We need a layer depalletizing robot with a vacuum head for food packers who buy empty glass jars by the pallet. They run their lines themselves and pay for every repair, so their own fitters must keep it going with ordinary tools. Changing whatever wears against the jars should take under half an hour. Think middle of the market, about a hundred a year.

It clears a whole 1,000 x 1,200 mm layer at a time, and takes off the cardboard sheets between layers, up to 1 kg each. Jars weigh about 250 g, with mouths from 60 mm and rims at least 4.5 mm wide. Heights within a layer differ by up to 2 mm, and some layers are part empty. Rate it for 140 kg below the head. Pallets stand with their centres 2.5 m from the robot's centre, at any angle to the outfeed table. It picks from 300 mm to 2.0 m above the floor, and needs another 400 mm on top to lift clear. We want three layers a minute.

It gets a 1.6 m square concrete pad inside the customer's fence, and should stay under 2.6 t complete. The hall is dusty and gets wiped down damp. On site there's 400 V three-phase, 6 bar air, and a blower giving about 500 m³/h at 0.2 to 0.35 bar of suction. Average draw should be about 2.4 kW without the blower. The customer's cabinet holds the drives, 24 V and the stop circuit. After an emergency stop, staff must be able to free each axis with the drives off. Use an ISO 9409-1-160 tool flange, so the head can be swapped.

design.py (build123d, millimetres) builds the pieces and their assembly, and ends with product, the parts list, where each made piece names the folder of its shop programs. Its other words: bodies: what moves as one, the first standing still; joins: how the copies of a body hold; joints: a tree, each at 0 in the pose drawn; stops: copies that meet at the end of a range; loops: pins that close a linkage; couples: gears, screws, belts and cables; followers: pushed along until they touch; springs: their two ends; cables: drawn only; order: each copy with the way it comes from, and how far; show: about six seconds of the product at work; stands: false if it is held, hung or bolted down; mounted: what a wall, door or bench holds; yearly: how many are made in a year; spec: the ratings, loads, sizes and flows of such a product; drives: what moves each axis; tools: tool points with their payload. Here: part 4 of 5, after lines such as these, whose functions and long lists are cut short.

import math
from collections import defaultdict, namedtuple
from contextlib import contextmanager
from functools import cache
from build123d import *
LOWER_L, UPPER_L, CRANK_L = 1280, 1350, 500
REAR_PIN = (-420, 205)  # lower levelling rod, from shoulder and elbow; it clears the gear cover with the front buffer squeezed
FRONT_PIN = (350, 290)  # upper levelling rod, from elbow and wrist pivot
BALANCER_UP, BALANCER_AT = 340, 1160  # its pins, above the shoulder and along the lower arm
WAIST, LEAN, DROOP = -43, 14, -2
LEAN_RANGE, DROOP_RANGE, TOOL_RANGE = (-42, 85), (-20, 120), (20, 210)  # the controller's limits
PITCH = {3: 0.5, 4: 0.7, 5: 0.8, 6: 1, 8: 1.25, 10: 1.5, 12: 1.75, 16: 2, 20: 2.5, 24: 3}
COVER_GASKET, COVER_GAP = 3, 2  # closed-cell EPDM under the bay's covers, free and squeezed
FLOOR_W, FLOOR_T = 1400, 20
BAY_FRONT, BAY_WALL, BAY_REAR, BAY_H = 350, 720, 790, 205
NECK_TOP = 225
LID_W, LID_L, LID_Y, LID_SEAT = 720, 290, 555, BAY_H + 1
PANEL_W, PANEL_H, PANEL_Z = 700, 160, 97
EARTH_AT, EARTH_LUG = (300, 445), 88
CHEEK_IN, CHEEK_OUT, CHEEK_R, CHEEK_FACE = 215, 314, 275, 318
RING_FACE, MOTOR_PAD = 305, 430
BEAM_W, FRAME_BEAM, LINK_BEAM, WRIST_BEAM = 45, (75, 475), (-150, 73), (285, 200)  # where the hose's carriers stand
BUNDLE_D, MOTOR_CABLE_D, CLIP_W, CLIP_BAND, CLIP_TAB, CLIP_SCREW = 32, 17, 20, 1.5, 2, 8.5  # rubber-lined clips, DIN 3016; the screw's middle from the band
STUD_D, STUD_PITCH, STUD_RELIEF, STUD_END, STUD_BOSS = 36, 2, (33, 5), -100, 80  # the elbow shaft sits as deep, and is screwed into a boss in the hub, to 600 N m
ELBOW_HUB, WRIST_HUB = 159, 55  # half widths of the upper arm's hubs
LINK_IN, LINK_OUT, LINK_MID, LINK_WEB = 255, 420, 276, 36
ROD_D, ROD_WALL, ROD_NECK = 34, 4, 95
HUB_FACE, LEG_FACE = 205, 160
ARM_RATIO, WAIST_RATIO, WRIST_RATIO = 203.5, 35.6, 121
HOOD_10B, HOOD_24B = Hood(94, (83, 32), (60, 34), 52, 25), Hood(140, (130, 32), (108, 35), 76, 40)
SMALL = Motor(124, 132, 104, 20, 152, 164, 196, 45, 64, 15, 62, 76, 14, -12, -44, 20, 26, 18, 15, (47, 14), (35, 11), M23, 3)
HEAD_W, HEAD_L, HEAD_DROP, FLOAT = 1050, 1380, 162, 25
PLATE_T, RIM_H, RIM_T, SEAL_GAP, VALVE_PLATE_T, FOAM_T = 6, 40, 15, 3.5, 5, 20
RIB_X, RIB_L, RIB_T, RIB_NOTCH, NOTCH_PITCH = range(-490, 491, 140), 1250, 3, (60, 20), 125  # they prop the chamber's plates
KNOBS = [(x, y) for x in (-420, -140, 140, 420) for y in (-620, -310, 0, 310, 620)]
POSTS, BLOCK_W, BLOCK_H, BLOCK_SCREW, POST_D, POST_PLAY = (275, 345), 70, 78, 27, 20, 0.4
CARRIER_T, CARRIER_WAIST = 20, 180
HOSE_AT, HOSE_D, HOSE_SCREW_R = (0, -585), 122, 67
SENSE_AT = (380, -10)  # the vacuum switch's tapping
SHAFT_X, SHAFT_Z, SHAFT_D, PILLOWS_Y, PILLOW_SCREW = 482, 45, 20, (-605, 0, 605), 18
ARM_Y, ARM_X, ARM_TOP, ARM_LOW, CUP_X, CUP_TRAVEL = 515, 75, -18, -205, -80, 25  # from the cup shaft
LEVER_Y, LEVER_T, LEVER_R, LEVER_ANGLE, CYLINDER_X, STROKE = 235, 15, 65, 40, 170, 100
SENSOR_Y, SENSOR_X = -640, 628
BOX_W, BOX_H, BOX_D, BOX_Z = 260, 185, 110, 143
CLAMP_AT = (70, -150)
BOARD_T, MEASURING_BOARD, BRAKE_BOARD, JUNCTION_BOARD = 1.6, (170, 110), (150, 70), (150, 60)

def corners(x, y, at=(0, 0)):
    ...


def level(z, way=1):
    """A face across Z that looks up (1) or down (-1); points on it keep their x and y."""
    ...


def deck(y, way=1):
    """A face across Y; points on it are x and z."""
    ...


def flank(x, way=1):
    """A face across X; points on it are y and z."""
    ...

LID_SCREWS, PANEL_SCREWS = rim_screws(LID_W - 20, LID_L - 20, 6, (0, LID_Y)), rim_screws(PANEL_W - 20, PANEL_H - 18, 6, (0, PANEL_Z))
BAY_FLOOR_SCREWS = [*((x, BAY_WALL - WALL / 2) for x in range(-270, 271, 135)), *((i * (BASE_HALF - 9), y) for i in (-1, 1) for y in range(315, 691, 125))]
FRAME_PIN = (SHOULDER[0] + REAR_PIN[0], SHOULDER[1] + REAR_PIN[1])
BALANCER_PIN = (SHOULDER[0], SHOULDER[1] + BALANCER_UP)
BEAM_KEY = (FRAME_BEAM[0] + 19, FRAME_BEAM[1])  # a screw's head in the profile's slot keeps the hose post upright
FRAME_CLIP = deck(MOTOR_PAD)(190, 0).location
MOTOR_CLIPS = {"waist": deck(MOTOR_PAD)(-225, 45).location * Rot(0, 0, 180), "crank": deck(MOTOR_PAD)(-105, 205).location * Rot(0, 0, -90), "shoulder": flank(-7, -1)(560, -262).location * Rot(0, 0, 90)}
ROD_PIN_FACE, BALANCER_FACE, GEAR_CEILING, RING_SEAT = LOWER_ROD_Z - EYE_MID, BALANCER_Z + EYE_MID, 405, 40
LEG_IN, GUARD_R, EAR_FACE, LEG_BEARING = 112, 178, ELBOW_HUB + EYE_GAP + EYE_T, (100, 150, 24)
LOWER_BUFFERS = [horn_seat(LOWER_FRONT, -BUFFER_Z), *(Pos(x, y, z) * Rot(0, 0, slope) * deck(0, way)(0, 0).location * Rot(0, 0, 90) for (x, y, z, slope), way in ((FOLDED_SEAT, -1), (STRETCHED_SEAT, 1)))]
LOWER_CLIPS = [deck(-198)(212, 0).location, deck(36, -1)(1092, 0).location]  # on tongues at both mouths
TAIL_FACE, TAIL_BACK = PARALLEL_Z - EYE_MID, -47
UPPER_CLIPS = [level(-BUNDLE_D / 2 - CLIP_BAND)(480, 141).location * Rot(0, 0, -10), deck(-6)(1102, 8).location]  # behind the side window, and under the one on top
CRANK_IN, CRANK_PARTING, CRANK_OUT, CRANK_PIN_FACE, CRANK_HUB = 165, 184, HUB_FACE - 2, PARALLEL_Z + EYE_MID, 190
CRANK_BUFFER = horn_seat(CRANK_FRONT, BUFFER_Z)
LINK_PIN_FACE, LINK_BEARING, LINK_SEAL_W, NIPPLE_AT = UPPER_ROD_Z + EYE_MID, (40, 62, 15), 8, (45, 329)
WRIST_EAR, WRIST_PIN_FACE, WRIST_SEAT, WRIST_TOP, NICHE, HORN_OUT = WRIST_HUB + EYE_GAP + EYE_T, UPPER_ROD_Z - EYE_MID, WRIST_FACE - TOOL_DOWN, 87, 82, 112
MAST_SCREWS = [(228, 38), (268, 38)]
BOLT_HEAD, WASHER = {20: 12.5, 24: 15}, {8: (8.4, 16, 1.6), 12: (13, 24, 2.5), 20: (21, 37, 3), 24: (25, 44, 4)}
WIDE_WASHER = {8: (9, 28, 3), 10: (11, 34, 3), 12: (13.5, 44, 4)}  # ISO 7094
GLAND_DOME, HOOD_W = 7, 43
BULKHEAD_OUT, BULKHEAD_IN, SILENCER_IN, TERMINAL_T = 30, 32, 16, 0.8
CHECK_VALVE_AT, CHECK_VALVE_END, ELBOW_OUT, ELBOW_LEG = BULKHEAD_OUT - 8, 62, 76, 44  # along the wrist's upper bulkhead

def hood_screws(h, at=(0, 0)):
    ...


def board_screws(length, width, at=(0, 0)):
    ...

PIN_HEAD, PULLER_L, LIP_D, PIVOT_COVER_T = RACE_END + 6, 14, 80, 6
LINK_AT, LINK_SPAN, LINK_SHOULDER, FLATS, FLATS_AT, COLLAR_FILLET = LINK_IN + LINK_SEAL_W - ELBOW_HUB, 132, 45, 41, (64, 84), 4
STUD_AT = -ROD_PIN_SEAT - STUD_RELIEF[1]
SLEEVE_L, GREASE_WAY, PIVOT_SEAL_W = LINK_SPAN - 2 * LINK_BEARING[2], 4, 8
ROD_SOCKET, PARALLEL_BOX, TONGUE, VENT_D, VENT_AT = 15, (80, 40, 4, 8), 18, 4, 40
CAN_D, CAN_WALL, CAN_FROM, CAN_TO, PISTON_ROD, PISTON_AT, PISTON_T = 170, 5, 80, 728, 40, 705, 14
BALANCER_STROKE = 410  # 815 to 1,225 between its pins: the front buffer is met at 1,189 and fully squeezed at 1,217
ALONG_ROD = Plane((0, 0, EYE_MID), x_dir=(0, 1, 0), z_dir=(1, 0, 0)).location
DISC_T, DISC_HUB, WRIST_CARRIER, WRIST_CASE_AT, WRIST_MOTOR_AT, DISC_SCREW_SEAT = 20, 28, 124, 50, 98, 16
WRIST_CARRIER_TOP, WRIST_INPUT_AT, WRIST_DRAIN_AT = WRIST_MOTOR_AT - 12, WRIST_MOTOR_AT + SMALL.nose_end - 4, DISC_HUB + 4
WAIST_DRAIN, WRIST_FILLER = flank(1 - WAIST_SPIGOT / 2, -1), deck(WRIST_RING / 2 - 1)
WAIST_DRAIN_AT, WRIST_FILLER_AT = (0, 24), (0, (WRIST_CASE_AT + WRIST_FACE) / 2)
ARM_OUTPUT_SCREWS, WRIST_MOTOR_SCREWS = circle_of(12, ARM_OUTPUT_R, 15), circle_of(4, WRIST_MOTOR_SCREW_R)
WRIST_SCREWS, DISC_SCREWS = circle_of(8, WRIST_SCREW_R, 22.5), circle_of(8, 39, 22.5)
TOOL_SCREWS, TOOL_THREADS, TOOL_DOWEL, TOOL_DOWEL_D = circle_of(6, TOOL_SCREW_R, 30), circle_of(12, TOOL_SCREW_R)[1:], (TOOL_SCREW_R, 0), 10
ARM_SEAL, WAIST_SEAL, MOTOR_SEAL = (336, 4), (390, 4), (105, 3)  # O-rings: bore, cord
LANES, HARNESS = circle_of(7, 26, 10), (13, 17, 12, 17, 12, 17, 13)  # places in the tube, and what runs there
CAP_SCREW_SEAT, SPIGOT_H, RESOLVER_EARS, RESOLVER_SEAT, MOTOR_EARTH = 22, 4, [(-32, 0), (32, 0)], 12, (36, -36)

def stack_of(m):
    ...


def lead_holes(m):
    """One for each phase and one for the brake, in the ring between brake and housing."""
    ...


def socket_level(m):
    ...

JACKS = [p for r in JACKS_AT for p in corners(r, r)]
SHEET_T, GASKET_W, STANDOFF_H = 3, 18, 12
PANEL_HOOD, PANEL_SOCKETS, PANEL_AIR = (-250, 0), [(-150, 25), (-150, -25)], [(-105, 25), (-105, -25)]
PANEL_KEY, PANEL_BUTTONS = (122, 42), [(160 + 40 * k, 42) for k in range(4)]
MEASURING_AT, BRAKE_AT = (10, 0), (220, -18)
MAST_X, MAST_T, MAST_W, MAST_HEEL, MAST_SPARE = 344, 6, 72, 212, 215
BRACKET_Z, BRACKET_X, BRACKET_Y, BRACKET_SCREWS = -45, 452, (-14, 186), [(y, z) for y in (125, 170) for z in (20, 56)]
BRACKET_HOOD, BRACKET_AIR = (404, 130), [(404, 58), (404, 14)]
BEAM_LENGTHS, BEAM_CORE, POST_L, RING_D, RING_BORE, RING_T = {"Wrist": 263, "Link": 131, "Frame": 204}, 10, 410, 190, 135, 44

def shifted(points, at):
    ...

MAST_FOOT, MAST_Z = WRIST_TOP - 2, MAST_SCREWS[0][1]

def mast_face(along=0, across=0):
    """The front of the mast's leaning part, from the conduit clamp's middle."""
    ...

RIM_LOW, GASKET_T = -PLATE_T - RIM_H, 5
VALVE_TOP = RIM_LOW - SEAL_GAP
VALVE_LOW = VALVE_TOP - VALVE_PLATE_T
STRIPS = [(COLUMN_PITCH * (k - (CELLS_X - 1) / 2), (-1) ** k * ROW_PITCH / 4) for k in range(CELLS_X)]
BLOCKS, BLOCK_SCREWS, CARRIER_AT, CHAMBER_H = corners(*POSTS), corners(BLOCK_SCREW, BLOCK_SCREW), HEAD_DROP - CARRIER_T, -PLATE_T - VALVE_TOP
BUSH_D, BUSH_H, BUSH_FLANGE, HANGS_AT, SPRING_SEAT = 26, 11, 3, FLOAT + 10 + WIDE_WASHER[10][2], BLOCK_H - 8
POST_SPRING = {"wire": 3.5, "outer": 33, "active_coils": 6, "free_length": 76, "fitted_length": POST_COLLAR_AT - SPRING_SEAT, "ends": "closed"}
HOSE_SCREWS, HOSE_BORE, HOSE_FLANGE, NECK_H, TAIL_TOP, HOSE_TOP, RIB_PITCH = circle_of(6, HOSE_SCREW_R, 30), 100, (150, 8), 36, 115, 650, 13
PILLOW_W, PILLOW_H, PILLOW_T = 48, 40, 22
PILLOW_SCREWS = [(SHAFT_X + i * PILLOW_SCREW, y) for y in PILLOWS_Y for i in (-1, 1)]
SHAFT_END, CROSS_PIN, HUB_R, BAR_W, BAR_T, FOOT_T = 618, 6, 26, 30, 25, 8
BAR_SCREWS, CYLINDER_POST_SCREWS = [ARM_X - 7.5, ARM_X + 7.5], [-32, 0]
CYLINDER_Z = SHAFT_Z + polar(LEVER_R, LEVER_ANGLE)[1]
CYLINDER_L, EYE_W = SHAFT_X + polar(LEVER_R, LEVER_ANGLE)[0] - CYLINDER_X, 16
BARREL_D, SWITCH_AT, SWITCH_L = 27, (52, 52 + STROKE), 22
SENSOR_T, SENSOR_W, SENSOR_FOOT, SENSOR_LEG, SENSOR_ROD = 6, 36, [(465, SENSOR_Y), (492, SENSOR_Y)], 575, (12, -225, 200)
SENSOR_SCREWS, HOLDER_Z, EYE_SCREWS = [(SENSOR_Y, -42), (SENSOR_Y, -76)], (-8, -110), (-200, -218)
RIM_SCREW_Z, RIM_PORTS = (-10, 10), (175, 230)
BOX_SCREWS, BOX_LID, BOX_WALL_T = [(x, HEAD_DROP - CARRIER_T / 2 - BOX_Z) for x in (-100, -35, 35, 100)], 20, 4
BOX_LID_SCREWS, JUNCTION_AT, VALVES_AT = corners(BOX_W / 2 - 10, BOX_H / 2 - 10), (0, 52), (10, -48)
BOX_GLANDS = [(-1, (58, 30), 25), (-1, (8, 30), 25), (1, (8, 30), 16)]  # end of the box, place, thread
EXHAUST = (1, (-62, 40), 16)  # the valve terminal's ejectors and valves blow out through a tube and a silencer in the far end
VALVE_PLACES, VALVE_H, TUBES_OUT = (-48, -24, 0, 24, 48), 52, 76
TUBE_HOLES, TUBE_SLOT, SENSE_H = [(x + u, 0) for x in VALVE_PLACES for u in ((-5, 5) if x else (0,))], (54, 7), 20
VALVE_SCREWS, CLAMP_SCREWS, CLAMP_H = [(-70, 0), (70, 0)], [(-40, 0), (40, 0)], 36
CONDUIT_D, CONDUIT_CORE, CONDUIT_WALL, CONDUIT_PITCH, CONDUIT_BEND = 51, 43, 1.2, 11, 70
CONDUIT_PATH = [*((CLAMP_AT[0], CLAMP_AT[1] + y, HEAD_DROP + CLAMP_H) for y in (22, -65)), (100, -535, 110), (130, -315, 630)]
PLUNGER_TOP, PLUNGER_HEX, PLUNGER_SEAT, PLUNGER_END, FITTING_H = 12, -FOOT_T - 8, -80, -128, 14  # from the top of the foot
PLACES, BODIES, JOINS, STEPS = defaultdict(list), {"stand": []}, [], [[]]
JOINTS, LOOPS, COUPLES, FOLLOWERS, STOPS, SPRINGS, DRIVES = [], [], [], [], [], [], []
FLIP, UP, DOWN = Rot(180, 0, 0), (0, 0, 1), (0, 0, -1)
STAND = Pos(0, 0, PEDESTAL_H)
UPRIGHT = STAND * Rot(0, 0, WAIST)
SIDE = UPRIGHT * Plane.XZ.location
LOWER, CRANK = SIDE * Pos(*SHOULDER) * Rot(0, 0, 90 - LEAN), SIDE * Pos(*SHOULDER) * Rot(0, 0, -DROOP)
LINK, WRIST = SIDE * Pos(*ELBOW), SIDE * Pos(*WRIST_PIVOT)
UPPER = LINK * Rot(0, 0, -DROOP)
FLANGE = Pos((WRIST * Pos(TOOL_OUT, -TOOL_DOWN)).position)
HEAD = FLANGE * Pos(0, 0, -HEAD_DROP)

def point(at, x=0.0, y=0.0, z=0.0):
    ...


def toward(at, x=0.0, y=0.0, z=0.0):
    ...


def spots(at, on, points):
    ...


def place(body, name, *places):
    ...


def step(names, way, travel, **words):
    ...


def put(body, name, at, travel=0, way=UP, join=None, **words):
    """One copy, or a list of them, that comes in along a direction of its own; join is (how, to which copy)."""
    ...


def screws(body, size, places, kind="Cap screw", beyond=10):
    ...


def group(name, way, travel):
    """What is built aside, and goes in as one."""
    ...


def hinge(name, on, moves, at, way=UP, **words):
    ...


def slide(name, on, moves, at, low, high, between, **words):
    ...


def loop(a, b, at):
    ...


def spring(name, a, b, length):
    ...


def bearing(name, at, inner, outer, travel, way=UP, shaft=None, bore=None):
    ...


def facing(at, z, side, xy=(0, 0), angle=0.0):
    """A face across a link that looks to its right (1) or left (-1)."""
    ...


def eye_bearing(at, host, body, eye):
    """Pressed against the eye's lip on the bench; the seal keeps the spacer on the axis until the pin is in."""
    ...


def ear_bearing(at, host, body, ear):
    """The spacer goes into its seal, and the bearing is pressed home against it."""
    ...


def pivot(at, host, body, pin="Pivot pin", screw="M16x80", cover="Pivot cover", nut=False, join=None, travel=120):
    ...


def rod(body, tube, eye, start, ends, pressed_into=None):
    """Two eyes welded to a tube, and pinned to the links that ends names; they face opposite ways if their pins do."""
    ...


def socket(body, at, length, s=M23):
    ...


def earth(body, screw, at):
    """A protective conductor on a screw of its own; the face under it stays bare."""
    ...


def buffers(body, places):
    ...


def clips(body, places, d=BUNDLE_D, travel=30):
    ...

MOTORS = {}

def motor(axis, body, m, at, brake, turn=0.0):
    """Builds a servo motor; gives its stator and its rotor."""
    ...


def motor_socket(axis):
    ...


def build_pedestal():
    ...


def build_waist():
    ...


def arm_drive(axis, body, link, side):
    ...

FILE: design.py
def build_arm():
    # With 250 kg at the flange, axis 3 holds 4,450 N m at most, and axis 2 7,650, of which the balancer takes 4,000.
    # Buffers on the lower arm stop the two arms at 19 and 161 degrees apart, and are fully squeezed before iron meets iron.
    # The controller keeps them 20 to 160 degrees apart, and the head off robot and pedestal; ranges that stand alone can't say so
    hinge("shoulder", "frame", "lower arm", LOWER, DOWN, range=[end - LEAN for end in LEAN_RANGE], after={"crank": 21.5 - DROOP})
    hinge("crank", "frame", "crank", CRANK, DOWN, range=[end - DROOP for end in DROOP_RANGE], after={"shoulder": 50 - LEAN})
    screws("frame", "M6x12", spots(SIDE, level(CHEEK_OUT), [BEAM_KEY]))
    beam_end = hose_beam("frame", "Frame", facing(SIDE, CHEEK_OUT, 1, FRAME_BEAM), 20, "M12x45", CHEEK_IN)
    with group("lower arm", UP, 700):
        arm = put("lower arm", "Lower arm", LOWER)
        buffers("lower arm", [LOWER * at for at in LOWER_BUFFERS])
        clips("lower arm", [LOWER * at for at in LOWER_CLIPS])
        with group("crank", toward(CRANK, *UP), 100):
            crank = put("crank", "Crank", CRANK)
            buffers("crank", [CRANK * CRANK_BUFFER])
            journal = put("crank", "Crank journal", CRANK, 60, DOWN, ("press", crank))
            bearing("Crank bearing", CRANK * Pos(0, 0, LEG_FACE - LEG_BEARING[2]), "crank", "lower arm", 40, DOWN, journal)
    arm_drive("shoulder", "lower arm", LOWER, -1)
    arm_drive("crank", "crank", CRANK, 1)

    hinge("elbow", "lower arm", "upper arm", UPPER, DOWN)
    with group("upper arm", toward(UPPER, y=1), 250):
        upper = put("upper arm", "Upper arm", UPPER)
        clips("upper arm", [UPPER * at for at in UPPER_CLIPS], travel=130)
    left, elbow = (facing(LOWER, side * ELBOW_HUB, side, (LOWER_L, 0)) for side in (-1, 1))
    for at, words in ((left, {}), (elbow, {"pin": "Elbow shaft", "screw": None, "cover": "Elbow cover", "travel": 170})):
        ear_bearing(at, "upper arm", "lower arm", arm)
        pivot(at, "upper arm", "lower arm", **words)

    low, high = facing(CRANK, CRANK_PIN_FACE, -1, (-CRANK_L, 0), 90 - LEAN + DROOP), facing(UPPER, TAIL_FACE, 1, (-CRANK_L, 0), 270 - LEAN + DROOP)
    rod("parallel rod", "Parallel rod", "Parallel rod eye", ROD_NECK, {"crank": low, "upper arm": high}, (crank, upper))

    sleeve_at = elbow * Pos(0, 0, LINK_AT + LINK_BEARING[2])
    with group("elbow link", toward(LINK, *UP), 260):
        link = put("elbow link", "Elbow link", LINK)
        put("elbow link", "Link sleeve", sleeve_at, 170, join=("press", link))
        bearing("Link bearing", elbow * Pos(0, 0, LINK_AT), "upper arm", "elbow link", 40, DOWN)
        put("elbow link", "Link seal", LINK * Pos(0, 0, LINK_IN), 20, DOWN, ("press", link))
        put("elbow link", "Grease nipple", spots(LINK, deck(NIPPLE_AT[0]), [(0, NIPPLE_AT[1])]), 15)
        hose_ring("elbow link", hose_beam("elbow link", "Link", facing(LINK, LINK_MID + LINK_WEB / 2, 1, LINK_BEAM), LINK_WEB, "M12x60"), 20)
    put("upper arm", "Cone spacer", sleeve_at, 160)
    bearing("Link bearing", sleeve_at * Pos(0, 0, SLEEVE_L), "upper arm", "elbow link", 60)
    put("upper arm", "Wide washer M12", elbow * Pos(0, 0, LINK_AT + LINK_SPAN), 40)
    screws("upper arm", "M12x25", [elbow * Pos(0, 0, LINK_AT + LINK_SPAN + WIDE_WASHER[12][2])])
    put("elbow link", "Link cap", LINK * Pos(0, 0, LINK_OUT - 7), 20, join=("press", link))
    hinge("elbow link", "upper arm", "elbow link", LINK)

    low, high = facing(SIDE, ROD_PIN_FACE, 1, FRAME_PIN, 90 - LEAN), facing(LINK, ROD_PIN_FACE, 1, REAR_PIN, 270 - LEAN)
    rod("lower rod", "Lower level rod", "Level rod eye", ROD_NECK - ROD_SOCKET, {"frame": low, "elbow link": high})
    hose_post(beam_end)


def build_balancer():
    (x, y), = shifted([polar(BALANCER_AT, 90 - LEAN)], (0, -BALANCER_UP))
    angle, length = math.degrees(math.atan2(y, x)), math.hypot(x, y)
    low = facing(SIDE, BALANCER_FACE, -1, BALANCER_PIN, angle)
    high = low * Pos(length) * Rot(0, 0, 180)
    with group("balancer", toward(low, *UP), 200):
        can, piston, coil = step(place("balancer", "Balancer can", high) + place("balancer rod", "Balancer rod", low) + place("balancer", "Balancer spring", low * ALONG_ROD * Pos(0, 0, PISTON_AT - BALANCER_SPRING)), UP, 0)
        eye_bearing(low, "frame", "balancer rod", piston)
        eye_bearing(high, "lower arm", "balancer", can)
    pivot(low, "frame", "balancer rod")
    pivot(high, "lower arm", "balancer")
    hinge("balancer", "lower arm", "balancer", high)
    drawn_out = round(length - BALANCER_AT + BALANCER_UP + 5, 1)
    slide("balancer stroke", "balancer", "balancer rod", high * ALONG_ROD, -drawn_out, BALANCER_STROKE - drawn_out, [])
    loop("balancer rod", "frame", low)
    spring(coil, "balancer", "balancer rod", BALANCER_SPRING)


BALANCER_SPRING = PISTON_AT - math.dist(polar(BALANCER_AT, 90 - LEAN), (0, BALANCER_UP)) + CAN_TO - 15
RINGS = {}


def hose_beam(body, name, at, wall, screw, beyond=10):
    """A length of slotted profile that stands on a link's side; gives its free end."""
    put(body, f"{name} beam", at, 30)
    screws(body, screw, [at * Pos(0, 0, -wall) * FLIP], beyond=beyond)
    return at * Pos(0, 0, BEAM_LENGTHS[name])


def hose_post(beam_end):
    at = beam_end * deck(BEAM_W / 2)(0, -BEAM_W / 2).location
    put("frame", "Hose post", at, 30)
    screws("frame", "M12x70", [at * Pos(0, 0, -BEAM_W) * FLIP])
    hose_ring("frame", at * Pos(0, 0, POST_L), 0)


def hose_ring(body, end, tilt):
    RINGS[body] = end * Rot(0, 0, tilt) * Plane((0, 0, RING_D / 2), x_dir=(0, 1, 0), z_dir=(1, 0, 0)).location
    put(body, "Hose ring", RINGS[body], 40, (0, 1, 0))


def hood(body, at, h=HOOD_10B):
    name, gland = ("Connector hood", "Hood gland") if h == HOOD_10B else ("Power hood", "Power gland")
    put(body, name, at, 30)
    put(body, gland, at * Pos(0, 0, h.height), 20)


def bulkheads(body, places):
    fittings = put(body, "Air bulkhead", places, 50)
    put(body, "Thin nut M16", [at * Pos(0, 0, -SHEET_T) * FLIP for at in places], 40)
    for at, fitting in zip(places, fittings):
        put(body, "Air hose clip", at, 15, DOWN, ("clamp", fitting))  # drawn shut, on the hose's tail


def build_wrist():
    fixed = FLANGE * Rot(0, 0, WAIST)
    at = fixed * Pos(0, 0, WRIST_MOTOR_AT) * Rot(0, 0, 135)
    with group("wrist", toward(WRIST, 1), 200):
        housing = put("wrist", "Wrist housing", WRIST)
        with group("wrist drive", DOWN, 260):
            parts = motor("tool", "wrist", SMALL, at, "Wrist brake")
            put("wrist", "Pilot O-ring", at * Pos(0, 0, -5), in_place="opened")
            _, output, shaft = step(place("wrist", "Wrist reducer case", fixed) + place("tool", "Wrist reducer output", FLANGE) + place("tool rotor", "Wrist reducer input", at * Pos(0, 0, -WRIST_MOTOR_AT)), DOWN, 60)
            screws("wrist", "M5x30", spots(at, level(SMALL.front), WRIST_MOTOR_SCREWS))
            put("tool", "Oil plug M10", spots(FLANGE, level(WRIST_DRAIN_AT, -1), [(0, 0)]), 20)
            put("wrist", "Oil plug M10", spots(fixed, WRIST_FILLER, [WRIST_FILLER_AT]), 20)
        screws("wrist", "M8x40", spots(fixed, level(WRIST_CASE_AT, -1), WRIST_SCREWS))
        motor_socket("tool")
        disc_copy = put("tool", "Tool disc", FLANGE, 20, DOWN)
        screws("tool", "M10x30", spots(FLANGE, level(DISC_SCREW_SEAT, -1), DISC_SCREWS))
        put("tool", "Dowel 10x24", spots(FLANGE, level(12, -1), [TOOL_DOWEL]), 30, join=("press", disc_copy))
        hose_ring("wrist", hose_beam("wrist", "Wrist", facing(WRIST, HORN_OUT, 1, WRIST_BEAM), HORN_OUT - NICHE - 2, "M12x55"), 45)
    hinge("wrist", "upper arm", "wrist", WRIST)
    # The bare arm turns 300 degrees each way. Hose and conduit follow half a turn, away from the wrist's hose ring, and half a turn gives the symmetric head every bearing.
    hinge("tool", "wrist", "tool", FLANGE, range=[end + WAIST for end in TOOL_RANGE])
    COUPLES.append({"follows": "tool rotor", "drive": "tool", "ratio": WRIST_RATIO, "between": [shaft, output], "unit": True})
    DRIVES.append({"joint": "tool", "by": parts, "rated": 600, "peak": 1500, "speed": 240, "brake": True})
    for side, words in ((1, {"screw": "M16x180"}), (-1, {"nut": True})):
        ear_bearing(facing(WRIST, side * WRIST_HUB, side), "upper arm", "wrist", housing)
        pivot(facing(WRIST, side * WRIST_HUB, side), "upper arm", "wrist", **words)

    rear, front = facing(LINK, LINK_PIN_FACE, -1, FRONT_PIN, -DROOP), facing(WRIST, WRIST_PIN_FACE, 1, FRONT_PIN, 180 - DROOP)
    rod("upper rod", "Upper level rod", "Level rod eye", ROD_NECK - ROD_SOCKET, {"elbow link": rear, "wrist": front})

    with group("mast", UP, 60):
        put("wrist", "Mast", WRIST)
        with group("connector bracket", toward(WRIST, 1), 60):
            put("wrist", "Connector bracket", WRIST)
            right, left = (facing(WRIST, BRACKET_Z + side * SHEET_T / 2, side, BRACKET_HOOD, 90) for side in (1, -1))
            hood("wrist", right)
            hood("wrist", left)
            screws("wrist", "M4x20", spots(left, level(5), hood_screws(HOOD_10B)))
            put("wrist", "Nut M4", spots(right, level(5), hood_screws(HOOD_10B)), 15)
            supply, spare = (facing(WRIST, BRACKET_Z - SHEET_T / 2, -1, xy) for xy in BRACKET_AIR)
            bulkheads("wrist", [supply, spare])
            put("wrist", "Check valve", supply, 20)
            put("wrist", "Air elbow", supply, 15)
        screws("wrist", "M6x16", spots(WRIST, flank(MAST_X, -1), BRACKET_SCREWS))
        put("wrist", "Nut M6", spots(WRIST, flank(MAST_X + MAST_T + SHEET_T), BRACKET_SCREWS), 12)
        clamp = WRIST * mast_face().location
        put("wrist", "Conduit clamp", clamp, 20)
        screws("wrist", "M6x20", spots(clamp, level(8), CLAMP_SCREWS))
        put("wrist", "Nut M6", spots(clamp, level(-MAST_T, -1), CLAMP_SCREWS), 15)
    screws("wrist", "M8x16", spots(WRIST, deck(MAST_FOOT + MAST_T), MAST_SCREWS))


PANEL = STAND * Plane((0, BAY_WALL + COVER_GAP, PANEL_Z), x_dir=(-1, 0, 0), z_dir=(0, 1, 0)).location
BOX = HEAD * Plane((CARRIER_WAIST, 0, BOX_Z), x_dir=(0, 1, 0), z_dir=(1, 0, 0)).location


def build_bay():
    outside = level(SHEET_T)
    with group("panel", (0, 1, 0), 130):
        panel = put("stand", "Connector panel", PANEL)
        put("stand", "Panel gasket", PANEL * Pos(0, 0, -COVER_GASKET), 20, DOWN, ("glue", panel))
        for name, size, xy in (("Measuring board", MEASURING_BOARD, MEASURING_AT), ("Brake board", BRAKE_BOARD, BRAKE_AT)):
            at = PANEL * Pos(*xy, SHEET_T) * FLIP
            put("stand", "Standoff M3x12", spots(at, level(0), board_screws(*size)), 15, join=("press", panel))
            put("stand", name, at * Pos(0, 0, STANDOFF_H), 20)
            screws("stand", "M3x8", spots(at, level(STANDOFF_H + BOARD_T), board_screws(*size)))
        put("stand", "Brake button", spots(PANEL, outside, PANEL_BUTTONS), 30)
        put("stand", "Thin nut M10", spots(PANEL, level(0, -1), PANEL_BUTTONS), 30)
        put("stand", "Key switch", spots(PANEL, outside, [PANEL_KEY]), 40)
        put("stand", "Thin nut M16", spots(PANEL, level(0, -1), [PANEL_KEY]), 40)
        at = PANEL * outside(*PANEL_HOOD).location
        hood("stand", at, HOOD_24B)
        screws("stand", "M4x12", spots(at, level(5), hood_screws(HOOD_24B)))
        put("stand", "Nut M4", spots(at, level(-SHEET_T, -1), hood_screws(HOOD_24B)), 12)
        for at in spots(PANEL, outside, PANEL_SOCKETS):
            socket("stand", at, 8)
        bulkheads("stand", spots(PANEL, outside, PANEL_AIR))
    screws("stand", "M6x16", spots(STAND, deck(BAY_WALL + COVER_GAP + SHEET_T), PANEL_SCREWS), "Button screw")
    earth("stand", "M6x12", STAND * Pos(*EARTH_AT, EARTH_LUG) * Rot(0, 0, 90))
    under, over = STAND * Pos(0, 0, -COVER_GAP), STAND * Pos(0, LID_Y, LID_SEAT + COVER_GAP)
    with group("bay floor", DOWN, 40):
        floor = put("stand", "Bay floor", under)
        put("stand", "Floor gasket", under, 20, join=("glue", floor))
    screws("stand", "M5x16", spots(under, level(-SHEET_T, -1), BAY_FLOOR_SCREWS), "Button screw")
    with group("bay lid", UP, 20):
        lid = put("stand", "Bay lid", over)
        put("stand", "Lid gasket", over * Pos(0, 0, -COVER_GASKET), 20, DOWN, ("glue", lid))
    screws("stand", "M6x16", spots(STAND, level(LID_SEAT + COVER_GAP + SHEET_T), LID_SCREWS), "Button screw")


def build_carrier():
    with group("carrier", DOWN, 120):
        carrier = put("tool", "Carrier", HEAD * Pos(0, 0, CARRIER_AT))
        put("tool", "Centring ring", FLANGE, 30, join=("press", carrier))
        clamp = HEAD * Pos(*CLAMP_AT, HEAD_DROP)
        holder = put("tool", "Conduit clamp", clamp, 20)
        screws("tool", "M6x20", spots(clamp, level(8), CLAMP_SCREWS))
        with group("box", toward(BOX, *UP), 30):
            box = put("tool", "Box", BOX)
            put("tool", "Tube grommet", BOX * deck(-BOX_H / 2, -1)(VALVES_AT[0], TUBES_OUT).location, 15, join=("press", box))
            for end, at, d in BOX_GLANDS:
                put("tool", f"Box gland M{d}", spots(BOX, flank(end * BOX_W / 2, end), [at]), 20)
            put("tool", "Exhaust silencer", spots(BOX, flank(BOX_W / 2), [EXHAUST[1]]), 30)
        screws("tool", "M6x16", spots(BOX, level(BOX_WALL_T), BOX_SCREWS))
        put("tool", "Junction board", BOX * Pos(*JUNCTION_AT, STANDOFF_H), 100)
        screws("tool", "M3x8", spots(BOX, level(STANDOFF_H + BOARD_T), board_screws(*JUNCTION_BOARD, JUNCTION_AT)))
        put("tool", "Valve terminal", BOX * Pos(*VALVES_AT, STANDOFF_H), 100)
        screws("tool", "M4x20", spots(BOX, level(STANDOFF_H + 12), shifted(VALVE_SCREWS, VALVES_AT)))
        put("tool", "Box lid", BOX, 20)
        screws("tool", "M4x25", spots(BOX, level(BOX_D - 6), BOX_LID_SCREWS))
    screws("tool", "M12x35", spots(HEAD, level(CARRIER_AT, -1), TOOL_SCREWS))
    put("tool", "Conduit", HEAD, 60, (0, -1, 0), ("clamp", holder))


def bolted(size, at, on, points):
    """Screws from above, with their nuts inside the chamber."""
    screws("head", size, spots(at, on, points))
    put("head", f"Nut {size[:2]}", spots(at, level(-PLATE_T, -1), points), 15)


HALVES = {"right": HEAD, "left": HEAD * Rot(0, 0, 180)}
SHAFT = Pos(SHAFT_X, 0, SHAFT_Z) * Plane.XZ.location
BARREL = Plane((CYLINDER_X, -LEVER_Y - LEVER_T / 2 - EYE_W / 2 - 0.1, CYLINDER_Z), x_dir=(0, 1, 0), z_dir=(1, 0, 0)).location


def cup_shaft(side, half):
    """The shaft in its three bearings, and the cylinder's post: all that is screwed through the top plate."""
    body, at = f"{side} cups", half * SHAFT
    put("head", "Pillow sleeve", spots(half, level(0), PILLOW_SCREWS), 20)
    with group(f"{side} shaft", UP, 60):
        shaft = put(body, "Cup shaft", at)
        put("head", "Pillow block", at, SHAFT_END + 30)
        for end in (1, -1):
            put(body, "Shaft collar", facing(at, end * (PILLOW_T / 2 + 0.1), end), SHAFT_END + 20, join=("clamp", shaft))  # without its slit and screw
        for name, z in (("Lever", LEVER_Y), ("Cup hub", ARM_Y), ("Cup hub", -ARM_Y)):
            part = put(body, name, at * Pos(0, 0, z), SHAFT_END + 30 - abs(z), UP if z > 0 else DOWN)
            put(body, "Dowel 6x50", at * deck(-25)(0, z).location, 60, join=("press", part))
        for y in PILLOWS_Y[::2]:
            put("head", "Pillow block", at * Pos(0, 0, y), 40, UP if y > 0 else DOWN)
    bolted("M5x80", half, level(SHAFT_Z + PILLOW_H / 2), PILLOW_SCREWS)
    put("head", "Cylinder post", half * Pos(CYLINDER_X, -LEVER_Y) * Plane.XZ.location, 20, (0, 1, 0))
    screws("head", "M6x16", spots(half, level(-PLATE_T, -1), [(CYLINDER_X + x, -LEVER_Y) for x in CYLINDER_POST_SCREWS]))
    hinge(body, "head", body, at)


def cup_arms(side, half):
    body, barrel = f"{side} cups", half * BARREL
    for end, y in (("near", -ARM_Y), ("far", ARM_Y)):
        at, cup = half * Pos(SHAFT_X, y, SHAFT_Z), f"{side} {end} cup"
        foot, holder = at * Pos(0, 0, ARM_LOW), at * Pos(CUP_X, 0, ARM_LOW)
        with group(cup, DOWN, 60):
            put(body, "Cup arm", at * Pos(ARM_X, 0, (ARM_TOP + ARM_LOW) / 2))
            put(body, "Cup foot", foot, 20, DOWN)
            screws(body, "M6x20", spots(foot, level(-FOOT_T, -1), [(x, 0) for x in BAR_SCREWS]))
            sleeve, plunger, coil = step(place(body, "Plunger sleeve", holder) + place(cup, "Plunger rod", holder) + place(body, "Plunger spring", holder * Pos(0, 0, PLUNGER_SEAT)), DOWN, 60)
            put(body, "Thin nut M16", holder, 45)
            fitting = put(cup, "Cup fitting", holder * Pos(0, 0, PLUNGER_END), 20, DOWN)
            put(cup, "Suction cup", holder * Pos(0, 0, PLUNGER_END - FITTING_H), 20, DOWN, ("press", fitting))
        screws(body, "M6x35", spots(at, level(ARM_TOP + 22), [(x, 0) for x in BAR_SCREWS]))
        slide(cup, body, cup, holder, 0, CUP_TRAVEL, [[plunger, sleeve]] * 2)
        spring(coil, cup, body, PLUNGER_HEX - PLUNGER_SEAT)
    cylinder, piston = step(place(f"{side} cylinder", "Cylinder", barrel) + place(f"{side} piston", "Piston rod", barrel), UP, 40)
    put(f"{side} cylinder", "Cylinder switch", [barrel * Pos(0, 0, z) for z in SWITCH_AT], 25, (0, 1, 0), ("snap", cylinder))
    pins = [barrel * flank(EYE_W / 2 + 0.1, -1)(0, z).location for z in (0, CYLINDER_L)]
    for host, pin in zip(("head", body), pins):
        put(host, "Shoulder screw", pin, 40)
    hinge(f"{side} cylinder", "head", f"{side} cylinder", pins[0])
    slide(f"{side} stroke", f"{side} cylinder", f"{side} piston", barrel, -STROKE, 0, [[piston, cylinder]] * 2)
    loop(f"{side} piston", body, pins[1])
    DRIVES.append({"joint": f"{side} stroke", "by": [cylinder, piston], "rated": 245, "peak": 295, "speed": 200, "brake": False})

def build_head():
    with group("head", DOWN, 700):
        plate = put("head", "Top plate", HEAD)
        for name, angles, half in (("Rim side", (90, 270), HEAD_W / 2), ("Rim end", (0, 180), HEAD_L / 2)):
            for at in (HEAD * Rot(0, 0, a) * Pos(0, RIM_T / 2 - half, RIM_LOW + RIM_H / 2) * Plane.XZ.location for a in angles):
                put("head", name, at, 50, (0, -1, 0), ("weld", plate))
                if name == "Rim end":
                    screws("head", "M5x25", spots(at, level(RIM_T / 2), [(i * (HEAD_W - RIM_T) / 2, y) for i in (-1, 1) for y in RIM_SCREW_Z]), "Flat screw")
                screws("head", "M8x12", spots(at, level(RIM_T / 2), [(i * RIM_PORTS[name == "Rim side"], 0) for i in (-1, 1)]), "Set screw")
        put("head", "Chamber rib", [HEAD * Pos(x, 0, -PLATE_T) * Plane.YZ.location for x in RIB_X], 60, (0, -1, 0), ("weld", plate))
        for k, at in enumerate(spots(HEAD, level(0), BLOCKS)):
            with group(f"guide {k + 1}", UP, 20):
                block = put("head", "Guide block", at)
                put("head", "Post bush", at * Pos(0, 0, SPRING_SEAT), 30, join=("press", block))
                spring(put("head", "Post spring", at * Pos(0, 0, SPRING_SEAT), 20), "head", "tool", POST_SPRING["fitted_length"])
                put("tool", "Post", at, CARRIER_AT - HANGS_AT)
                washer = put("tool", "Wide washer M10", at * Pos(0, 0, HANGS_AT) * FLIP, 50)
                screw, = screws("tool", "M10x25", [at * Pos(0, 0, HANGS_AT - WIDE_WASHER[10][2]) * FLIP], beyond=45)
            bolted("M6x100", at, level(BLOCK_H), BLOCK_SCREWS)
        inlet = HEAD * Pos(*HOSE_AT)
        put("head", "Sense fitting", HEAD * Pos(*SENSE_AT), 15)
        put("head", "Pilot O-ring", inlet * Pos(0, 0, 0.4 * MOTOR_SEAL[1]), 20)
        put("head", "Hose flange", inlet, 20)
        bolted("M6x20", inlet, level(HOSE_FLANGE[1]), HOSE_SCREWS)
        coupling = put("head", "Hose coupling", inlet, 30)
        with group("hose", UP, 70):
            hose = put("head", "Vacuum hose", inlet, join=("press", coupling))
            put("head", "Hose clamp", inlet, 50, DOWN, ("clamp", hose))  # drawn shut, without its gaps
        put("head", "Sensor bracket", HEAD, 120)
        bolted("M6x20", HEAD, level(SENSOR_T), SENSOR_FOOT)
        for side, half in HALVES.items():
            cup_shaft(side, half)
        with group("suction plate", DOWN, 100):
            valves = put("head", "Valve plate", HEAD * Pos(0, 0, VALVE_LOW))
            put("head", "Chamber spacer", spots(HEAD, level(VALVE_TOP), KNOBS), 20)
            screws("head", "M6x16", spots(HEAD, level(VALVE_LOW, -1), KNOBS), "Flat screw")
            put("head", "Valve strip", spots(HEAD, level(VALVE_TOP), STRIPS), 60, join=("glue", valves))
            put("head", "Gasket", HEAD * Pos(0, 0, VALVE_TOP), 60, join=("glue", valves))
            put("head", "Foam", HEAD * Pos(0, 0, VALVE_LOW), 30, DOWN, ("glue", valves))  # self-adhesive, and peeled off for changing
        put("head", "Star knob", spots(HEAD, level(0), KNOBS), 30)
        for side, half in HALVES.items():
            cup_arms(side, half)
        with group("stack finder", (1, 0, 0), 60):
            holder, at = put("head", "Sensor holder", HEAD), HEAD * Pos(SENSOR_X, SENSOR_Y)
            put("head", "Sensor rod", at, 260, join=("weld", holder))
            put("head", "Photo sensor", at, 20, (1, 0, 0))
            screws("head", "M3x25", spots(at, flank(SENSOR_ROD[0] / 2 + 15), [(0, z) for z in EYE_SCREWS]))
        screws("head", "M6x20", spots(HEAD, flank(SENSOR_LEG - SENSOR_T / 2, -1), SENSOR_SCREWS))
        put("head", "Nut M6", spots(HEAD, flank(SENSOR_LEG + 1.5 * SENSOR_T), SENSOR_SCREWS), 15)
    put("tool", "Washer M12", spots(HEAD, level(HEAD_DROP), BLOCKS), 25)
    put("tool", "Nut M12", spots(HEAD, level(HEAD_DROP + WASHER[12][2]), BLOCKS), 25)
    slide("float", "tool", "head", HEAD, 0, FLOAT, [[block, washer], [plate, screw]])


build_pedestal()
build_waist()
build_arm()
build_balancer()
build_wrist()
build_bay()
build_carrier()
build_head()


def copies(name, piece):
    return [at * piece for at in PLACES[name]]


# ================================================================ Cables and hoses

BLACK, GREY, BLUE, YELLOW, EARTH = "black rubber", "#8f93a0 plastic", "#1f74c8 plastic", "#d8c23a plastic", "#9bc81e plastic"
HOSE_COLOUR = "#e3b49a plastic"


def cable(d, finish, *legs):
    """Legs are (body, frame of reference, points); at each point the cable heads between its neighbours."""
    stops = [(body, Vector(point(at, *p))) for body, at, *points in legs for p in points]
    runs = [(b[1] - a[1]).normalized() for a, b in zip(stops, stops[1:])]
    ways = [(u + v).normalized() for u, v in zip(runs[:1] + runs, runs + runs[-1:])]
    return {"d": d, "finish": finish, "through": [[body, [round(v, 1) for v in at], [round(v, 3) for v in way]] for (body, at), way in zip(stops, ways)]}


def through_waist(terminal, lane, height):
    """From the back of the connector panel, under the base's deck, down into the pedestal and up the cable tube; lane is the place in the tube.
    The loop gives 0.8 m to twist over, and hangs untwisted in the middle of the waist's range."""
    (x, y), ((u, v, _), (p, q, _)) = terminal, (Vector(*lane).rotate(Axis.Z, share * (-WAIST - 90)) for share in (1, 0.25))
    return [("stand", PANEL, (x, y, -6), (x, y, -50)), ("stand", STAND, (3 * u - x / 4, 480, height + 14), (3 * u, 350, height), (2.5 * u, 250 - v, -40), (2 * u, 230 - v, -330), (1.5 * u, 115, v - 480), (u, v, -330)),
            ("frame", STAND, (p, q, NECK_TOP - 30), (*lane, MOTOR_PAD - 25), (*lane, MOTOR_PAD + 10))]


def in_clip(at, d, y=0.0, z=0.0):
    """Where a lead enters and leaves a clip."""
    return [tuple((at * Pos(x, y, d / 2 + CLIP_BAND + z)).position) for x in (-CLIP_W / 2, CLIP_W / 2)]


def through_arms(k):
    """From the tube's mouth round the shoulder, inside both arms, and out of the window behind the wrist. The four leads run as a square bundle, and k is a place in it.
    Five clips fix it on each side of the shoulder and of the elbow, and before the wrist, so that it bends in free loops and keeps off the iron."""
    up, z = corners(6.5, 6.5)[k]
    beside = lambda *points: [(x - up * math.sin(math.radians(heading)), y + up * math.cos(math.radians(heading)), z) for x, y, heading in points]
    held = lambda at: [(x, y + up, side + z) for x, y, side in in_clip(at, BUNDLE_D)]
    return [("frame", SIDE, *beside((55, 505, 0), (120, 470, -35)), *held(FRAME_CLIP), *beside((290, 465, 15), (410, 550, 50))),
            ("lower arm", LOWER, *beside((-50, -215, 0), (110, -180, 5)), *held(LOWER_CLIPS[0]), *beside((330, -150, 20), (650, -85, 10), (950, -20, 15)), *held(LOWER_CLIPS[1])),
            ("upper arm", UPPER, *beside((0, -85, 90), (0, 10, 85), (50, 125, 40), (270, 165, 0)), *held(UPPER_CLIPS[0]), *beside((750, 98, -12), (1010, 28, -12)), *held(UPPER_CLIPS[1]), *beside((1148, 40, 60), (1160, 95, 70), (1200, 150, 35)))]


def into_motor(axis):
    body, m, at = MOTORS[axis]
    return body, at, *((0, -m.flats / 2 - m.socket.end - out, socket_level(m)) for out in (45, 0))


def motor_leads(axis):
    """From the socket to the earth screw and the resolver, and each through a bush in the shield: three phases to the winding, and a pair to the brake."""
    body, m, at = MOTORS[axis]
    pin, high, end, (*phases, (u, v)) = 7 - m.flats / 2, socket_level(m), stack_of(m)[1] + m.winding, lead_holes(m)
    through = lambda x, y: ((x / 3, pin, high + 4), (x, y, m.shield + 4), (x, y, m.shield - 4), (x, y, m.rear - SPIGOT_H - 2))
    return [cable(m.lead, EARTH, (body, at, (4, pin, high), (8, MOTOR_EARTH[1] - 5, m.shield + 7), (MOTOR_EARTH[0] - 3.6 * 4, MOTOR_EARTH[1], m.shield + 2.5))),
            cable(3, BLACK, (body, at, (0, pin, high + 4), (0, -26, m.shield + 16))),
            *(cable(m.lead, BLACK, (body, at, *through(x, y), (x, y, end))) for x, y in phases),
            cable(3, GREY, (body, at, *through(u, v), (*tuple(Vector(u, v).normalized() * m.brake / 2)[:2], m.rear - 22)))]


def wrist_loop(k, *ends):
    return "wrist", WRIST, (-90, 150, 60 + 14 * k), (60, 70, 135 + 14 * k), (190, -150, 165 + 14 * k), (270, -215 + 8 * k, 160 + 14 * k), (335, -150 + 20 * k, 145 + 14 * k), *ends


def through_ring(body):
    return body, RINGS[body], (0, 0, 30), (0, 0, -30)


AIR_Z, HOOD_Z = BRACKET_Z - SHEET_T / 2, SHEET_T / 2 + HOOD_10B.height + HOOD_10B.gland + GLAND_DOME
PANEL_BACK, MAST_TOP = SHEET_T - STANDOFF_H - BOARD_T - 10, WRIST * mast_face().location
GLAND_OUT = [(CARRIER_WAIST + z, end * (BOX_W / 2 + d + GLAND_DOME), BOX_Z + y) for end, (y, z), d in BOX_GLANDS]


def from_box(gland, dx, dz):
    """From the junction board, and out of one of the box's lower glands."""
    (x, y, z), end = GLAND_OUT[gland], BOX_GLANDS[gland][0]
    return "tool", HEAD, (x + dx - 6, end * 62, z + dz + 22), (x + dx, end * (BOX_W / 2 - 18), z + dz), (x + dx, end * BOX_W / 2, z + dz), (x + dx, y + end * 4, z + dz)


def switch_lead(side, k, *between):
    """To a cylinder's end switch, which it enters from the barrel's middle."""
    way, high = 1 - 2 * k, BARREL_D / 2 + 5
    end = SWITCH_AT[k] + way * SWITCH_L / 2
    return cable(3, YELLOW, *between, (f"{side} cylinder", HALVES[side] * BARREL, (12, high + 2, end + way * 28), (0, high, end + way * 10), (0, high, end)))


def cup_tube(side, y, *between):
    half, body = HALVES[side], f"{side} cups"
    top, s = SHAFT_Z + ARM_LOW + PLUNGER_TOP + 16, math.copysign(1, y)
    return cable(6, BLACK, *between, (body, half, (SHAFT_X + 70, y - 22 * s, SHAFT_Z + 15), (SHAFT_X + 80, y - 20 * s, -60), (SHAFT_X + 50, y - 22 * s, -135), (SHAFT_X - 30, y - 10 * s, -105)),
                 (f"{side} {'near' if y < 0 else 'far'} cup", half, (SHAFT_X + CUP_X, y, top + 18), (SHAFT_X + CUP_X, y, top)))


def cylinder_tube(side, port, *between):
    return cable(6, BLUE, *between, (f"{side} cylinder", HALVES[side] * BARREL, (-45, 0, port), (-15, 0, port)))


VALVE_PORTS = [(x + VALVES_AT[0], VALVES_AT[1], STANDOFF_H + VALVE_H) for x in VALVE_PLACES]


def from_valve(k, x, *points):
    """From a valve down through the box's floor."""
    u, v, w = VALVE_PORTS[k]
    return ("tool", BOX, (u + x, v + 6, w), (u + x, v - 14, TUBES_OUT), (u + x, v - 30, TUBES_OUT), (u + x, -BOX_H / 2 - 6, TUBES_OUT)), ("head", HEAD, *points)


# Supply, all from the controller's cabinet, which holds the mains fuses, and whose two-channel stop circuit cuts the drives' power and the four brake outputs; each board has a fuse of its own:
#   400 V three-phase drives, 18 A (48 A peak) to each arm motor and 6 A (16 A peak) to the wrist motor: power connector (70 A), then one hybrid cable a motor
#     (4 x 4 mm2 and an M40 plug, for the wrist 4 x 1.5 mm2 and an M23, with a brake pair and three resolver pairs);
#   earth: power connector, then the base's earth screw and one in each motor;
#   24 V, 0.75 A from each brake output: signal socket, brake board (a diode, and a 33 V clamp that lets the brake close fast), hybrid cable;
#   24 V, 4 A that the stop circuit leaves on, to free an axis by hand: signal socket, brake board, key switch, four shrouded buttons;
#   24 V, 0.5 A for the measuring board, which excites the four resolvers with 7 V, reads each pair of signals at once and reports over RS-485: signal socket; without it, a cell pulses them and counts their turns;
#   24 V, 2 A, three outputs and six inputs for the head: user socket, user cable, wrist connector, conduit, junction board, which drives the valve terminal and reads the stack finder, the vacuum switch and the cylinders' four end switches;
#   air, 6 bar: bulkhead, blue hose, wrist bulkhead, check valve, conduit, valve terminal with its ejectors, then cylinders and cups; all exhaust leaves the box by one tube and the silencer; the second line is an unfed spare that ends at the wrist;
#   vacuum for the foam, 0.2 to 0.35 bar: the hose, from a blower in the cell whose valve box opens, vents and reverses it; a tube takes the chamber's vacuum to the terminal's switch.
# The couplers in the conduit, where its leads get thinner, are left out
CABLES = [
    cable(MOTOR_CABLE_D, BLACK, *through_waist((PANEL_HOOD[0] - 30, 0), LANES[3], 22),
          ("frame", SIDE, (-40, 505, 15), (-130, 475, 45), *in_clip(MOTOR_CLIPS["waist"], MOTOR_CABLE_D), (-330, 465, 5), (-390, 550, -150), (-360, 650, -290)), into_motor("waist")),
    cable(MOTOR_CABLE_D, BLACK, *through_waist((PANEL_HOOD[0] - 10, 0), LANES[1], 22),
          ("frame", SIDE, (0, 520, -40), (-12, 570, -110), (-30, 575, -175), *in_clip(MOTOR_CLIPS["shoulder"], MOTOR_CABLE_D), (-20, 550, -360), (-20, 520, -500), (-5, 600, -620), (35, 725, -631)), into_motor("shoulder")),
    cable(MOTOR_CABLE_D, BLACK, *through_waist((PANEL_HOOD[0] + 10, 0), LANES[5], 22),
          ("frame", SIDE, (-20, 490, 60), (-90, 455, 125), *in_clip(MOTOR_CLIPS["crank"], MOTOR_CABLE_D), (-95, 435, 310), (-40, 400, 420), (0, 390, 530), (0, 480, 620), (0, 640, 631), (35, 725, 631)), into_motor("crank")),
    cable(12, BLACK, *through_waist((PANEL_HOOD[0] + 30, 0), LANES[2], 42), *through_arms(2), ("wrist", WRIST, (-40, 175, -30), (130, 180, -110), (320, 120, -170), (410, 45, -165)), into_motor("tool")),
    cable(12, BLACK, *through_waist(PANEL_SOCKETS[1], LANES[4], 42), *through_arms(0),
          ("wrist", WRIST, (-90, 175, 60), (70, 100, 130), (240, -20, 150), (345, 35, 145), (395, 100, 115), (*BRACKET_HOOD, BRACKET_Z + HOOD_Z + 25), (*BRACKET_HOOD, BRACKET_Z + HOOD_Z))),
    *(cable(13, BLUE, *through_waist(terminal, lane, 42), *through_arms(corner), wrist_loop(k, (390, y - 60, 80), (x, y, AIR_Z + BULKHEAD_IN + 25), (x, y, AIR_Z + BULKHEAD_IN)))
      for k, (terminal, lane, corner, (x, y)) in enumerate(zip(PANEL_AIR[::-1], (LANES[6], LANES[0]), (3, 1), BRACKET_AIR[::-1]))),
    *(lead for axis in MOTORS for lead in motor_leads(axis)),
    # In the bay: power connector to the earth screw, signal socket to both boards, boards to the motor cables, buttons and key switch to the brake board
    cable(5, EARTH, ("stand", PANEL, (PANEL_HOOD[0] - 46, 10, -6), (PANEL_HOOD[0] - 48, 12, -50)), ("stand", STAND, (EARTH_AT[0], EARTH_AT[1] + 60, EARTH_LUG + 5), (EARTH_AT[0], EARTH_AT[1] + 3.6 * 6, EARTH_LUG + 3.3))),
    *(cable(6, GREY, ("stand", PANEL, (*a, -6), (a[0] + 6, a[1] + lift / 2, -36), (a[0] + 36, lift, -60), (b[0] - 36, lift, -60), (b[0] - 6, (b[1] + lift) / 2, -46), (*b, PANEL_BACK))) for a, b, lift in (
        (PANEL_SOCKETS[0], (MEASURING_AT[0] - 60, 25), 40), (PANEL_SOCKETS[0], (BRAKE_AT[0] - 60, BRAKE_AT[1] + 20), 50),
        ((PANEL_HOOD[0], 11), (MEASURING_AT[0], -30), -30), ((PANEL_HOOD[0], -11), (BRAKE_AT[0], BRAKE_AT[1] - 22), -42))),
    *(cable(3, GREY, ("stand", PANEL, (x, y, -16), (x, y - 8, -34), (x, BRAKE_AT[1] + 28, -34), (x, BRAKE_AT[1] + 22, PANEL_BACK))) for x, y in PANEL_BUTTONS),
    cable(3, GREY, ("stand", PANEL, (*PANEL_KEY, -28), (PANEL_KEY[0] + 6, PANEL_KEY[1] - 8, -46), (BRAKE_AT[0] - 70, BRAKE_AT[1] + 10, -42), (BRAKE_AT[0] - 66, BRAKE_AT[1], PANEL_BACK))),
    # Wrist to head
    cable(14, GREY, ("wrist", WRIST, (*BRACKET_HOOD, BRACKET_Z - HOOD_Z), (*BRACKET_HOOD, BRACKET_Z - HOOD_Z - 22), (404, 93, -208), (404, 23, -219), (404, -37, -173), (400, -55, -109), (372, -5, -74),
                     (335, 150, -62), (385, 290, -62)), ("wrist", MAST_TOP, (0, -22, CLAMP_H))),
    cable(10, BLACK, ("wrist", WRIST, *((BRACKET_AIR[0][0], BRACKET_AIR[0][1] - ELBOW_LEG - down, AIR_Z - ELBOW_OUT) for down in (0, 16)), (390, -34, -108), (366, 5, -92), (362, 135, -82), (368, 215, -48)),
          ("wrist", MAST_TOP, (12, -65, CLAMP_H + 14), (12, -22, CLAMP_H + 14))),
    # The conduit's free loop, without its corrugations
    cable(CONDUIT_D, "black plastic", ("wrist", MAST_TOP, (0, -22, CLAMP_H), (0, 22, CLAMP_H)), ("wrist", WRIST, (545, 340, 70)),
          ("tool", HEAD, tuple(Vector(*CONDUIT_PATH[-1]) * 1.05 - Vector(*CONDUIT_PATH[-2]) * 0.05), CONDUIT_PATH[-1])),
    *(cable(d, finish, ("tool", HEAD, (CLAMP_AT[0] + 12, CLAMP_AT[1] + 22, HEAD_DROP + CLAMP_H + dz), (125, -112, 200 + dz), (155, -190, 203 + dz), (195, -215, 203 + dz), *((GLAND_OUT[0][0], y, GLAND_OUT[0][2] + dz / 3) for y in (-170, -120))), ("tool", BOX, end))
      for d, finish, dz, end in ((8, GREY, 12, (JUNCTION_AT[0] - 55, JUNCTION_AT[1], STANDOFF_H + 12)), (8, "white plastic", -12, (VALVES_AT[0] - 60, VALVES_AT[1] + 20, STANDOFF_H + 30)))),
    cable(5, GREY, ("tool", BOX, (JUNCTION_AT[0] + 30, JUNCTION_AT[1] - 20, STANDOFF_H + 12), (JUNCTION_AT[0] + 30, 5, 50), (VALVES_AT[0] + 24, VALVES_AT[1] + 30, STANDOFF_H + 30))),
    cable(10, BLACK, ("tool", BOX, (VALVES_AT[0] + VALVE_PLACES[-1] + 10, *EXHAUST[1]), (BOX_W / 2 - SILENCER_IN, *EXHAUST[1]))),
    cable(5, BLACK, from_box(1, 0, 4), ("head", HEAD, (300, -235, 175), (490, -390, 140), (610, -480, 100), (605, -560, 40), (645, -612, -30), (642, -630, -150), (SENSOR_X + 14, SENSOR_Y - 7, EYE_SCREWS[0] + 6))),
    *(switch_lead("right", k, from_box(1, 4 * k - 2, -3), ("head", HEAD, (228 + 4 * k, -182, 136), (258 + 14 * k, -210, 120))) for k in (0, 1)),
    *(switch_lead("left", k, from_box(2, 3.2 * k - 1.6, 0), ("head", HEAD, (216 + 4 * k, 176, 132), (190, 205 + 4 * k, 80), (80, 200 + 4 * k, 36), (-130, 170 + 4 * k, 36), (-250 - 14 * k, 196, 84))) for k in (0, 1)),
    cable(6, BLUE, *from_valve(2, 0, (280, 8, 22), (320, 2, 34), (358, -6, 58), (*SENSE_AT, SENSE_H + 16), (*SENSE_AT, SENSE_H))),
    cup_tube("right", -ARM_Y, *from_valve(0, -5, (330, -150, 60), (440, -330, 110), (520, -450, 100))),
    cup_tube("right", ARM_Y, *from_valve(0, 5, (330, 60, 50), (345, 250, 150), (440, 420, 95))),
    cup_tube("left", -ARM_Y, *from_valve(1, -5, (120, 60, 25), (-250, 170, 30), (-440, 400, 100))),
    cup_tube("left", ARM_Y, *from_valve(1, 5, (120, -40, 25), (-250, -170, 30), (-440, -400, 100))),
    *(cylinder_tube("right", port, *from_valve(3, x, (310, -60, 25), (CYLINDER_X + port + 20, -200, 30), (CYLINDER_X + port, -295, 40))) for x, port in ((-5, 27), (5, 175))),
    *(cylinder_tube("left", port, *from_valve(4, x, (100, 110 + x, 20), (-CYLINDER_X - port + 30, 190, 25), (-CYLINDER_X - port, 295, 40))) for x, port in ((-5, 27), (5, 175))),
    # The hose stands in a slack loop above the wrist, which takes up the head's turn, and goes on through its three rings to the blower; from there on without its ribs
    cable(HOSE_D, HOSE_COLOUR, ("head", HEAD, (*HOSE_AT, HOSE_TOP), (*HOSE_AT, HOSE_TOP + 60)), ("wrist", WRIST, (740, 860, 170), (660, 950, 400), (520, 780, 500), (460, 430, 475)), through_ring("wrist"),
          ("upper arm", UPPER, (1130, -80, 500), (450, -40, 510)), through_ring("elbow link"), ("lower arm", LOWER, (900, 560, 540), (500, 60, 560)), through_ring("frame"),
          ("stand", UPRIGHT, (-90, -1000, 640), (-250, -1098, 430), (-400, -960, 130), (-600, -700, -250), (-760, -620, -560))),
]


# ================================================================ Materials, finishes and bought parts

IRON, MILD, STRUCTURAL, ALLOY, GEAR_STEEL = "ductile iron", "mild steel S235", "structural steel S355", "alloy steel 42CrMo4", "case-hardening steel 16MnCr5"
STAINLESS, ALUMINIUM, EXTRUDED, ACETAL = "stainless steel 304", "aluminium 6061-T6", "aluminium 6063-T6", "acetal (POM)"
PAINTED, WHITE, BRIGHT, BLACKENED = "#d5d8d6 paint", "#eeeef4 paint", "aluminium", "blackened steel"
STANDARD = {"Cap screw": "ISO4762", "Flat screw": "ISO10642", "Button screw": "ISO7380", "Set screw": "ISO4026", "Bolt": "ISO4017", "Anchor stud": "ROD",
            "Tie rod": "ROD", "Nut": "ISO4032", "Washer": "ISO7089", "Dowel": "ISO2338", "Standoff": "STANDOFF"}
ARM_REDUCER = f"cycloidal reducer {ARM_RATIO}:1 with main bearings and seal, 7000 N m"
WAIST_REDUCER = f"hollow cycloidal reducer {WAIST_RATIO}:1 with main bearings and seal, 3100 N m"
WRIST_REDUCER = f"cycloidal reducer {WRIST_RATIO}:1 with main bearings and seal, 600 N m"
ARM_MOTOR = "frameless servo motor 400 V 11 kW at 4000 rpm, 26 N m at 18 A, peak 70 N m at 48 A"
WRIST_MOTOR = "frameless servo motor 400 V 3.7 kW at 5000 rpm, 7 N m at 6 A, peak 18 N m at 16 A"
BALANCER = f"spring balancer, 12 kN, stroke {BALANCER_STROKE}"
ENCLOSURE = "enclosure 260x185x110, polycarbonate, IP65"


def thread(d, start, end, male=False, pitch=None):
    return {"male": male, "d": d, "pitch": pitch or PITCH[d], "from": list(start), "to": list(end)}


def tapped_holes(d, points, z, depth):
    return [thread(d, (*p, z), (*p, z + depth)) for p in points]


def made(material, finish, **words):
    return {"material": material, "finish": finish, **words}


def bought(name, grams, finish, threads=None, **words):
    return {"bought": name, "grams": grams, "finish": finish, **({"threads": threads} if threads else {}), **words}


def stud(d, length, pitch=None):
    return [thread(d, (0, 0, 0), (0, 0, -length), True, pitch)]


def gland_thread(d):
    return stud(d, 8, 1.5)


def coupling_thread(s, pitch, male):
    return [thread(s.thread, (0, 0, s.height), (0, 0, 8), male, pitch)]


def hood_thread(h):
    return [thread(h.gland, (0, 0, h.height), (0, 0, h.height - 10), False, 1.5)]


BOX_THREADS = [*tapped_holes(4, BOX_LID_SCREWS, BOX_D - BOX_LID, -16), *tapped_holes(3, board_screws(*JUNCTION_BOARD, JUNCTION_AT), STANDOFF_H, -8), *tapped_holes(4, shifted(VALVE_SCREWS, VALVES_AT), STANDOFF_H, -10),
               *(thread(d, (end * BOX_W / 2, *at), (end * (BOX_W / 2 - BOX_WALL_T), *at), pitch=1.5) for end, at, d in (*BOX_GLANDS, EXHAUST))]
PULLER_THREAD = [thread(STUD_D, (0, 0, PIN_HEAD - 1), (0, 0, PIN_HEAD - PULLER_L), pitch=STUD_PITCH)]
PIECES = {
    "Floor plate": made(MILD, WHITE, threads=tapped_holes(20, JACKS, 0, FLOOR_T)),
    "Pedestal shell": made(MILD, WHITE),
    "Pedestal flange": made(MILD, WHITE),
    "Pedestal lug": made(MILD, WHITE),
    "Base": made(IRON, PAINTED),
    "Frame": made(IRON, PAINTED),
    "Lower arm": made(IRON, PAINTED),
    "Crank": made(IRON, PAINTED),
    "Elbow link": made(IRON, PAINTED),
    "Wrist housing": made(IRON, PAINTED),
    "Upper arm": made(IRON, PAINTED, threads=[thread(STUD_D, (0, 0, ELBOW_HUB + STUD_AT), (0, 0, ELBOW_HUB + STUD_END), pitch=STUD_PITCH)]),
    "Gear cover": made("aluminium A356", PAINTED),
    "Stop foot": made(STRUCTURAL, "black paint"),
    "Stop wedge": made(MILD, "#7d8b84 paint"),
    "Stop pin": made(STRUCTURAL, BLACKENED),
    "Bay lid": made(STAINLESS, "stainless steel"),
    "Connector panel": made(MILD, PAINTED),
    "Bay floor": made(MILD, PAINTED),
    "Lid gasket": made("foam", BLACK),
    "Panel gasket": made("foam", BLACK),
    "Floor gasket": made("foam", BLACK),
    "Measuring board": made("FR4", "green plastic"),
    "Brake board": made("FR4", "green plastic"),
    "Junction board": made("FR4", "green plastic"),
    "Pivot pin": made(ALLOY, BLACKENED, threads=PULLER_THREAD),
    "Rod pin": made(ALLOY, BLACKENED, threads=PULLER_THREAD),
    "Pivot spacer": made(ALLOY, BLACKENED),
    "Pivot cover": made(ALUMINIUM, PAINTED),
    "Elbow cover": made(ALUMINIUM, PAINTED),
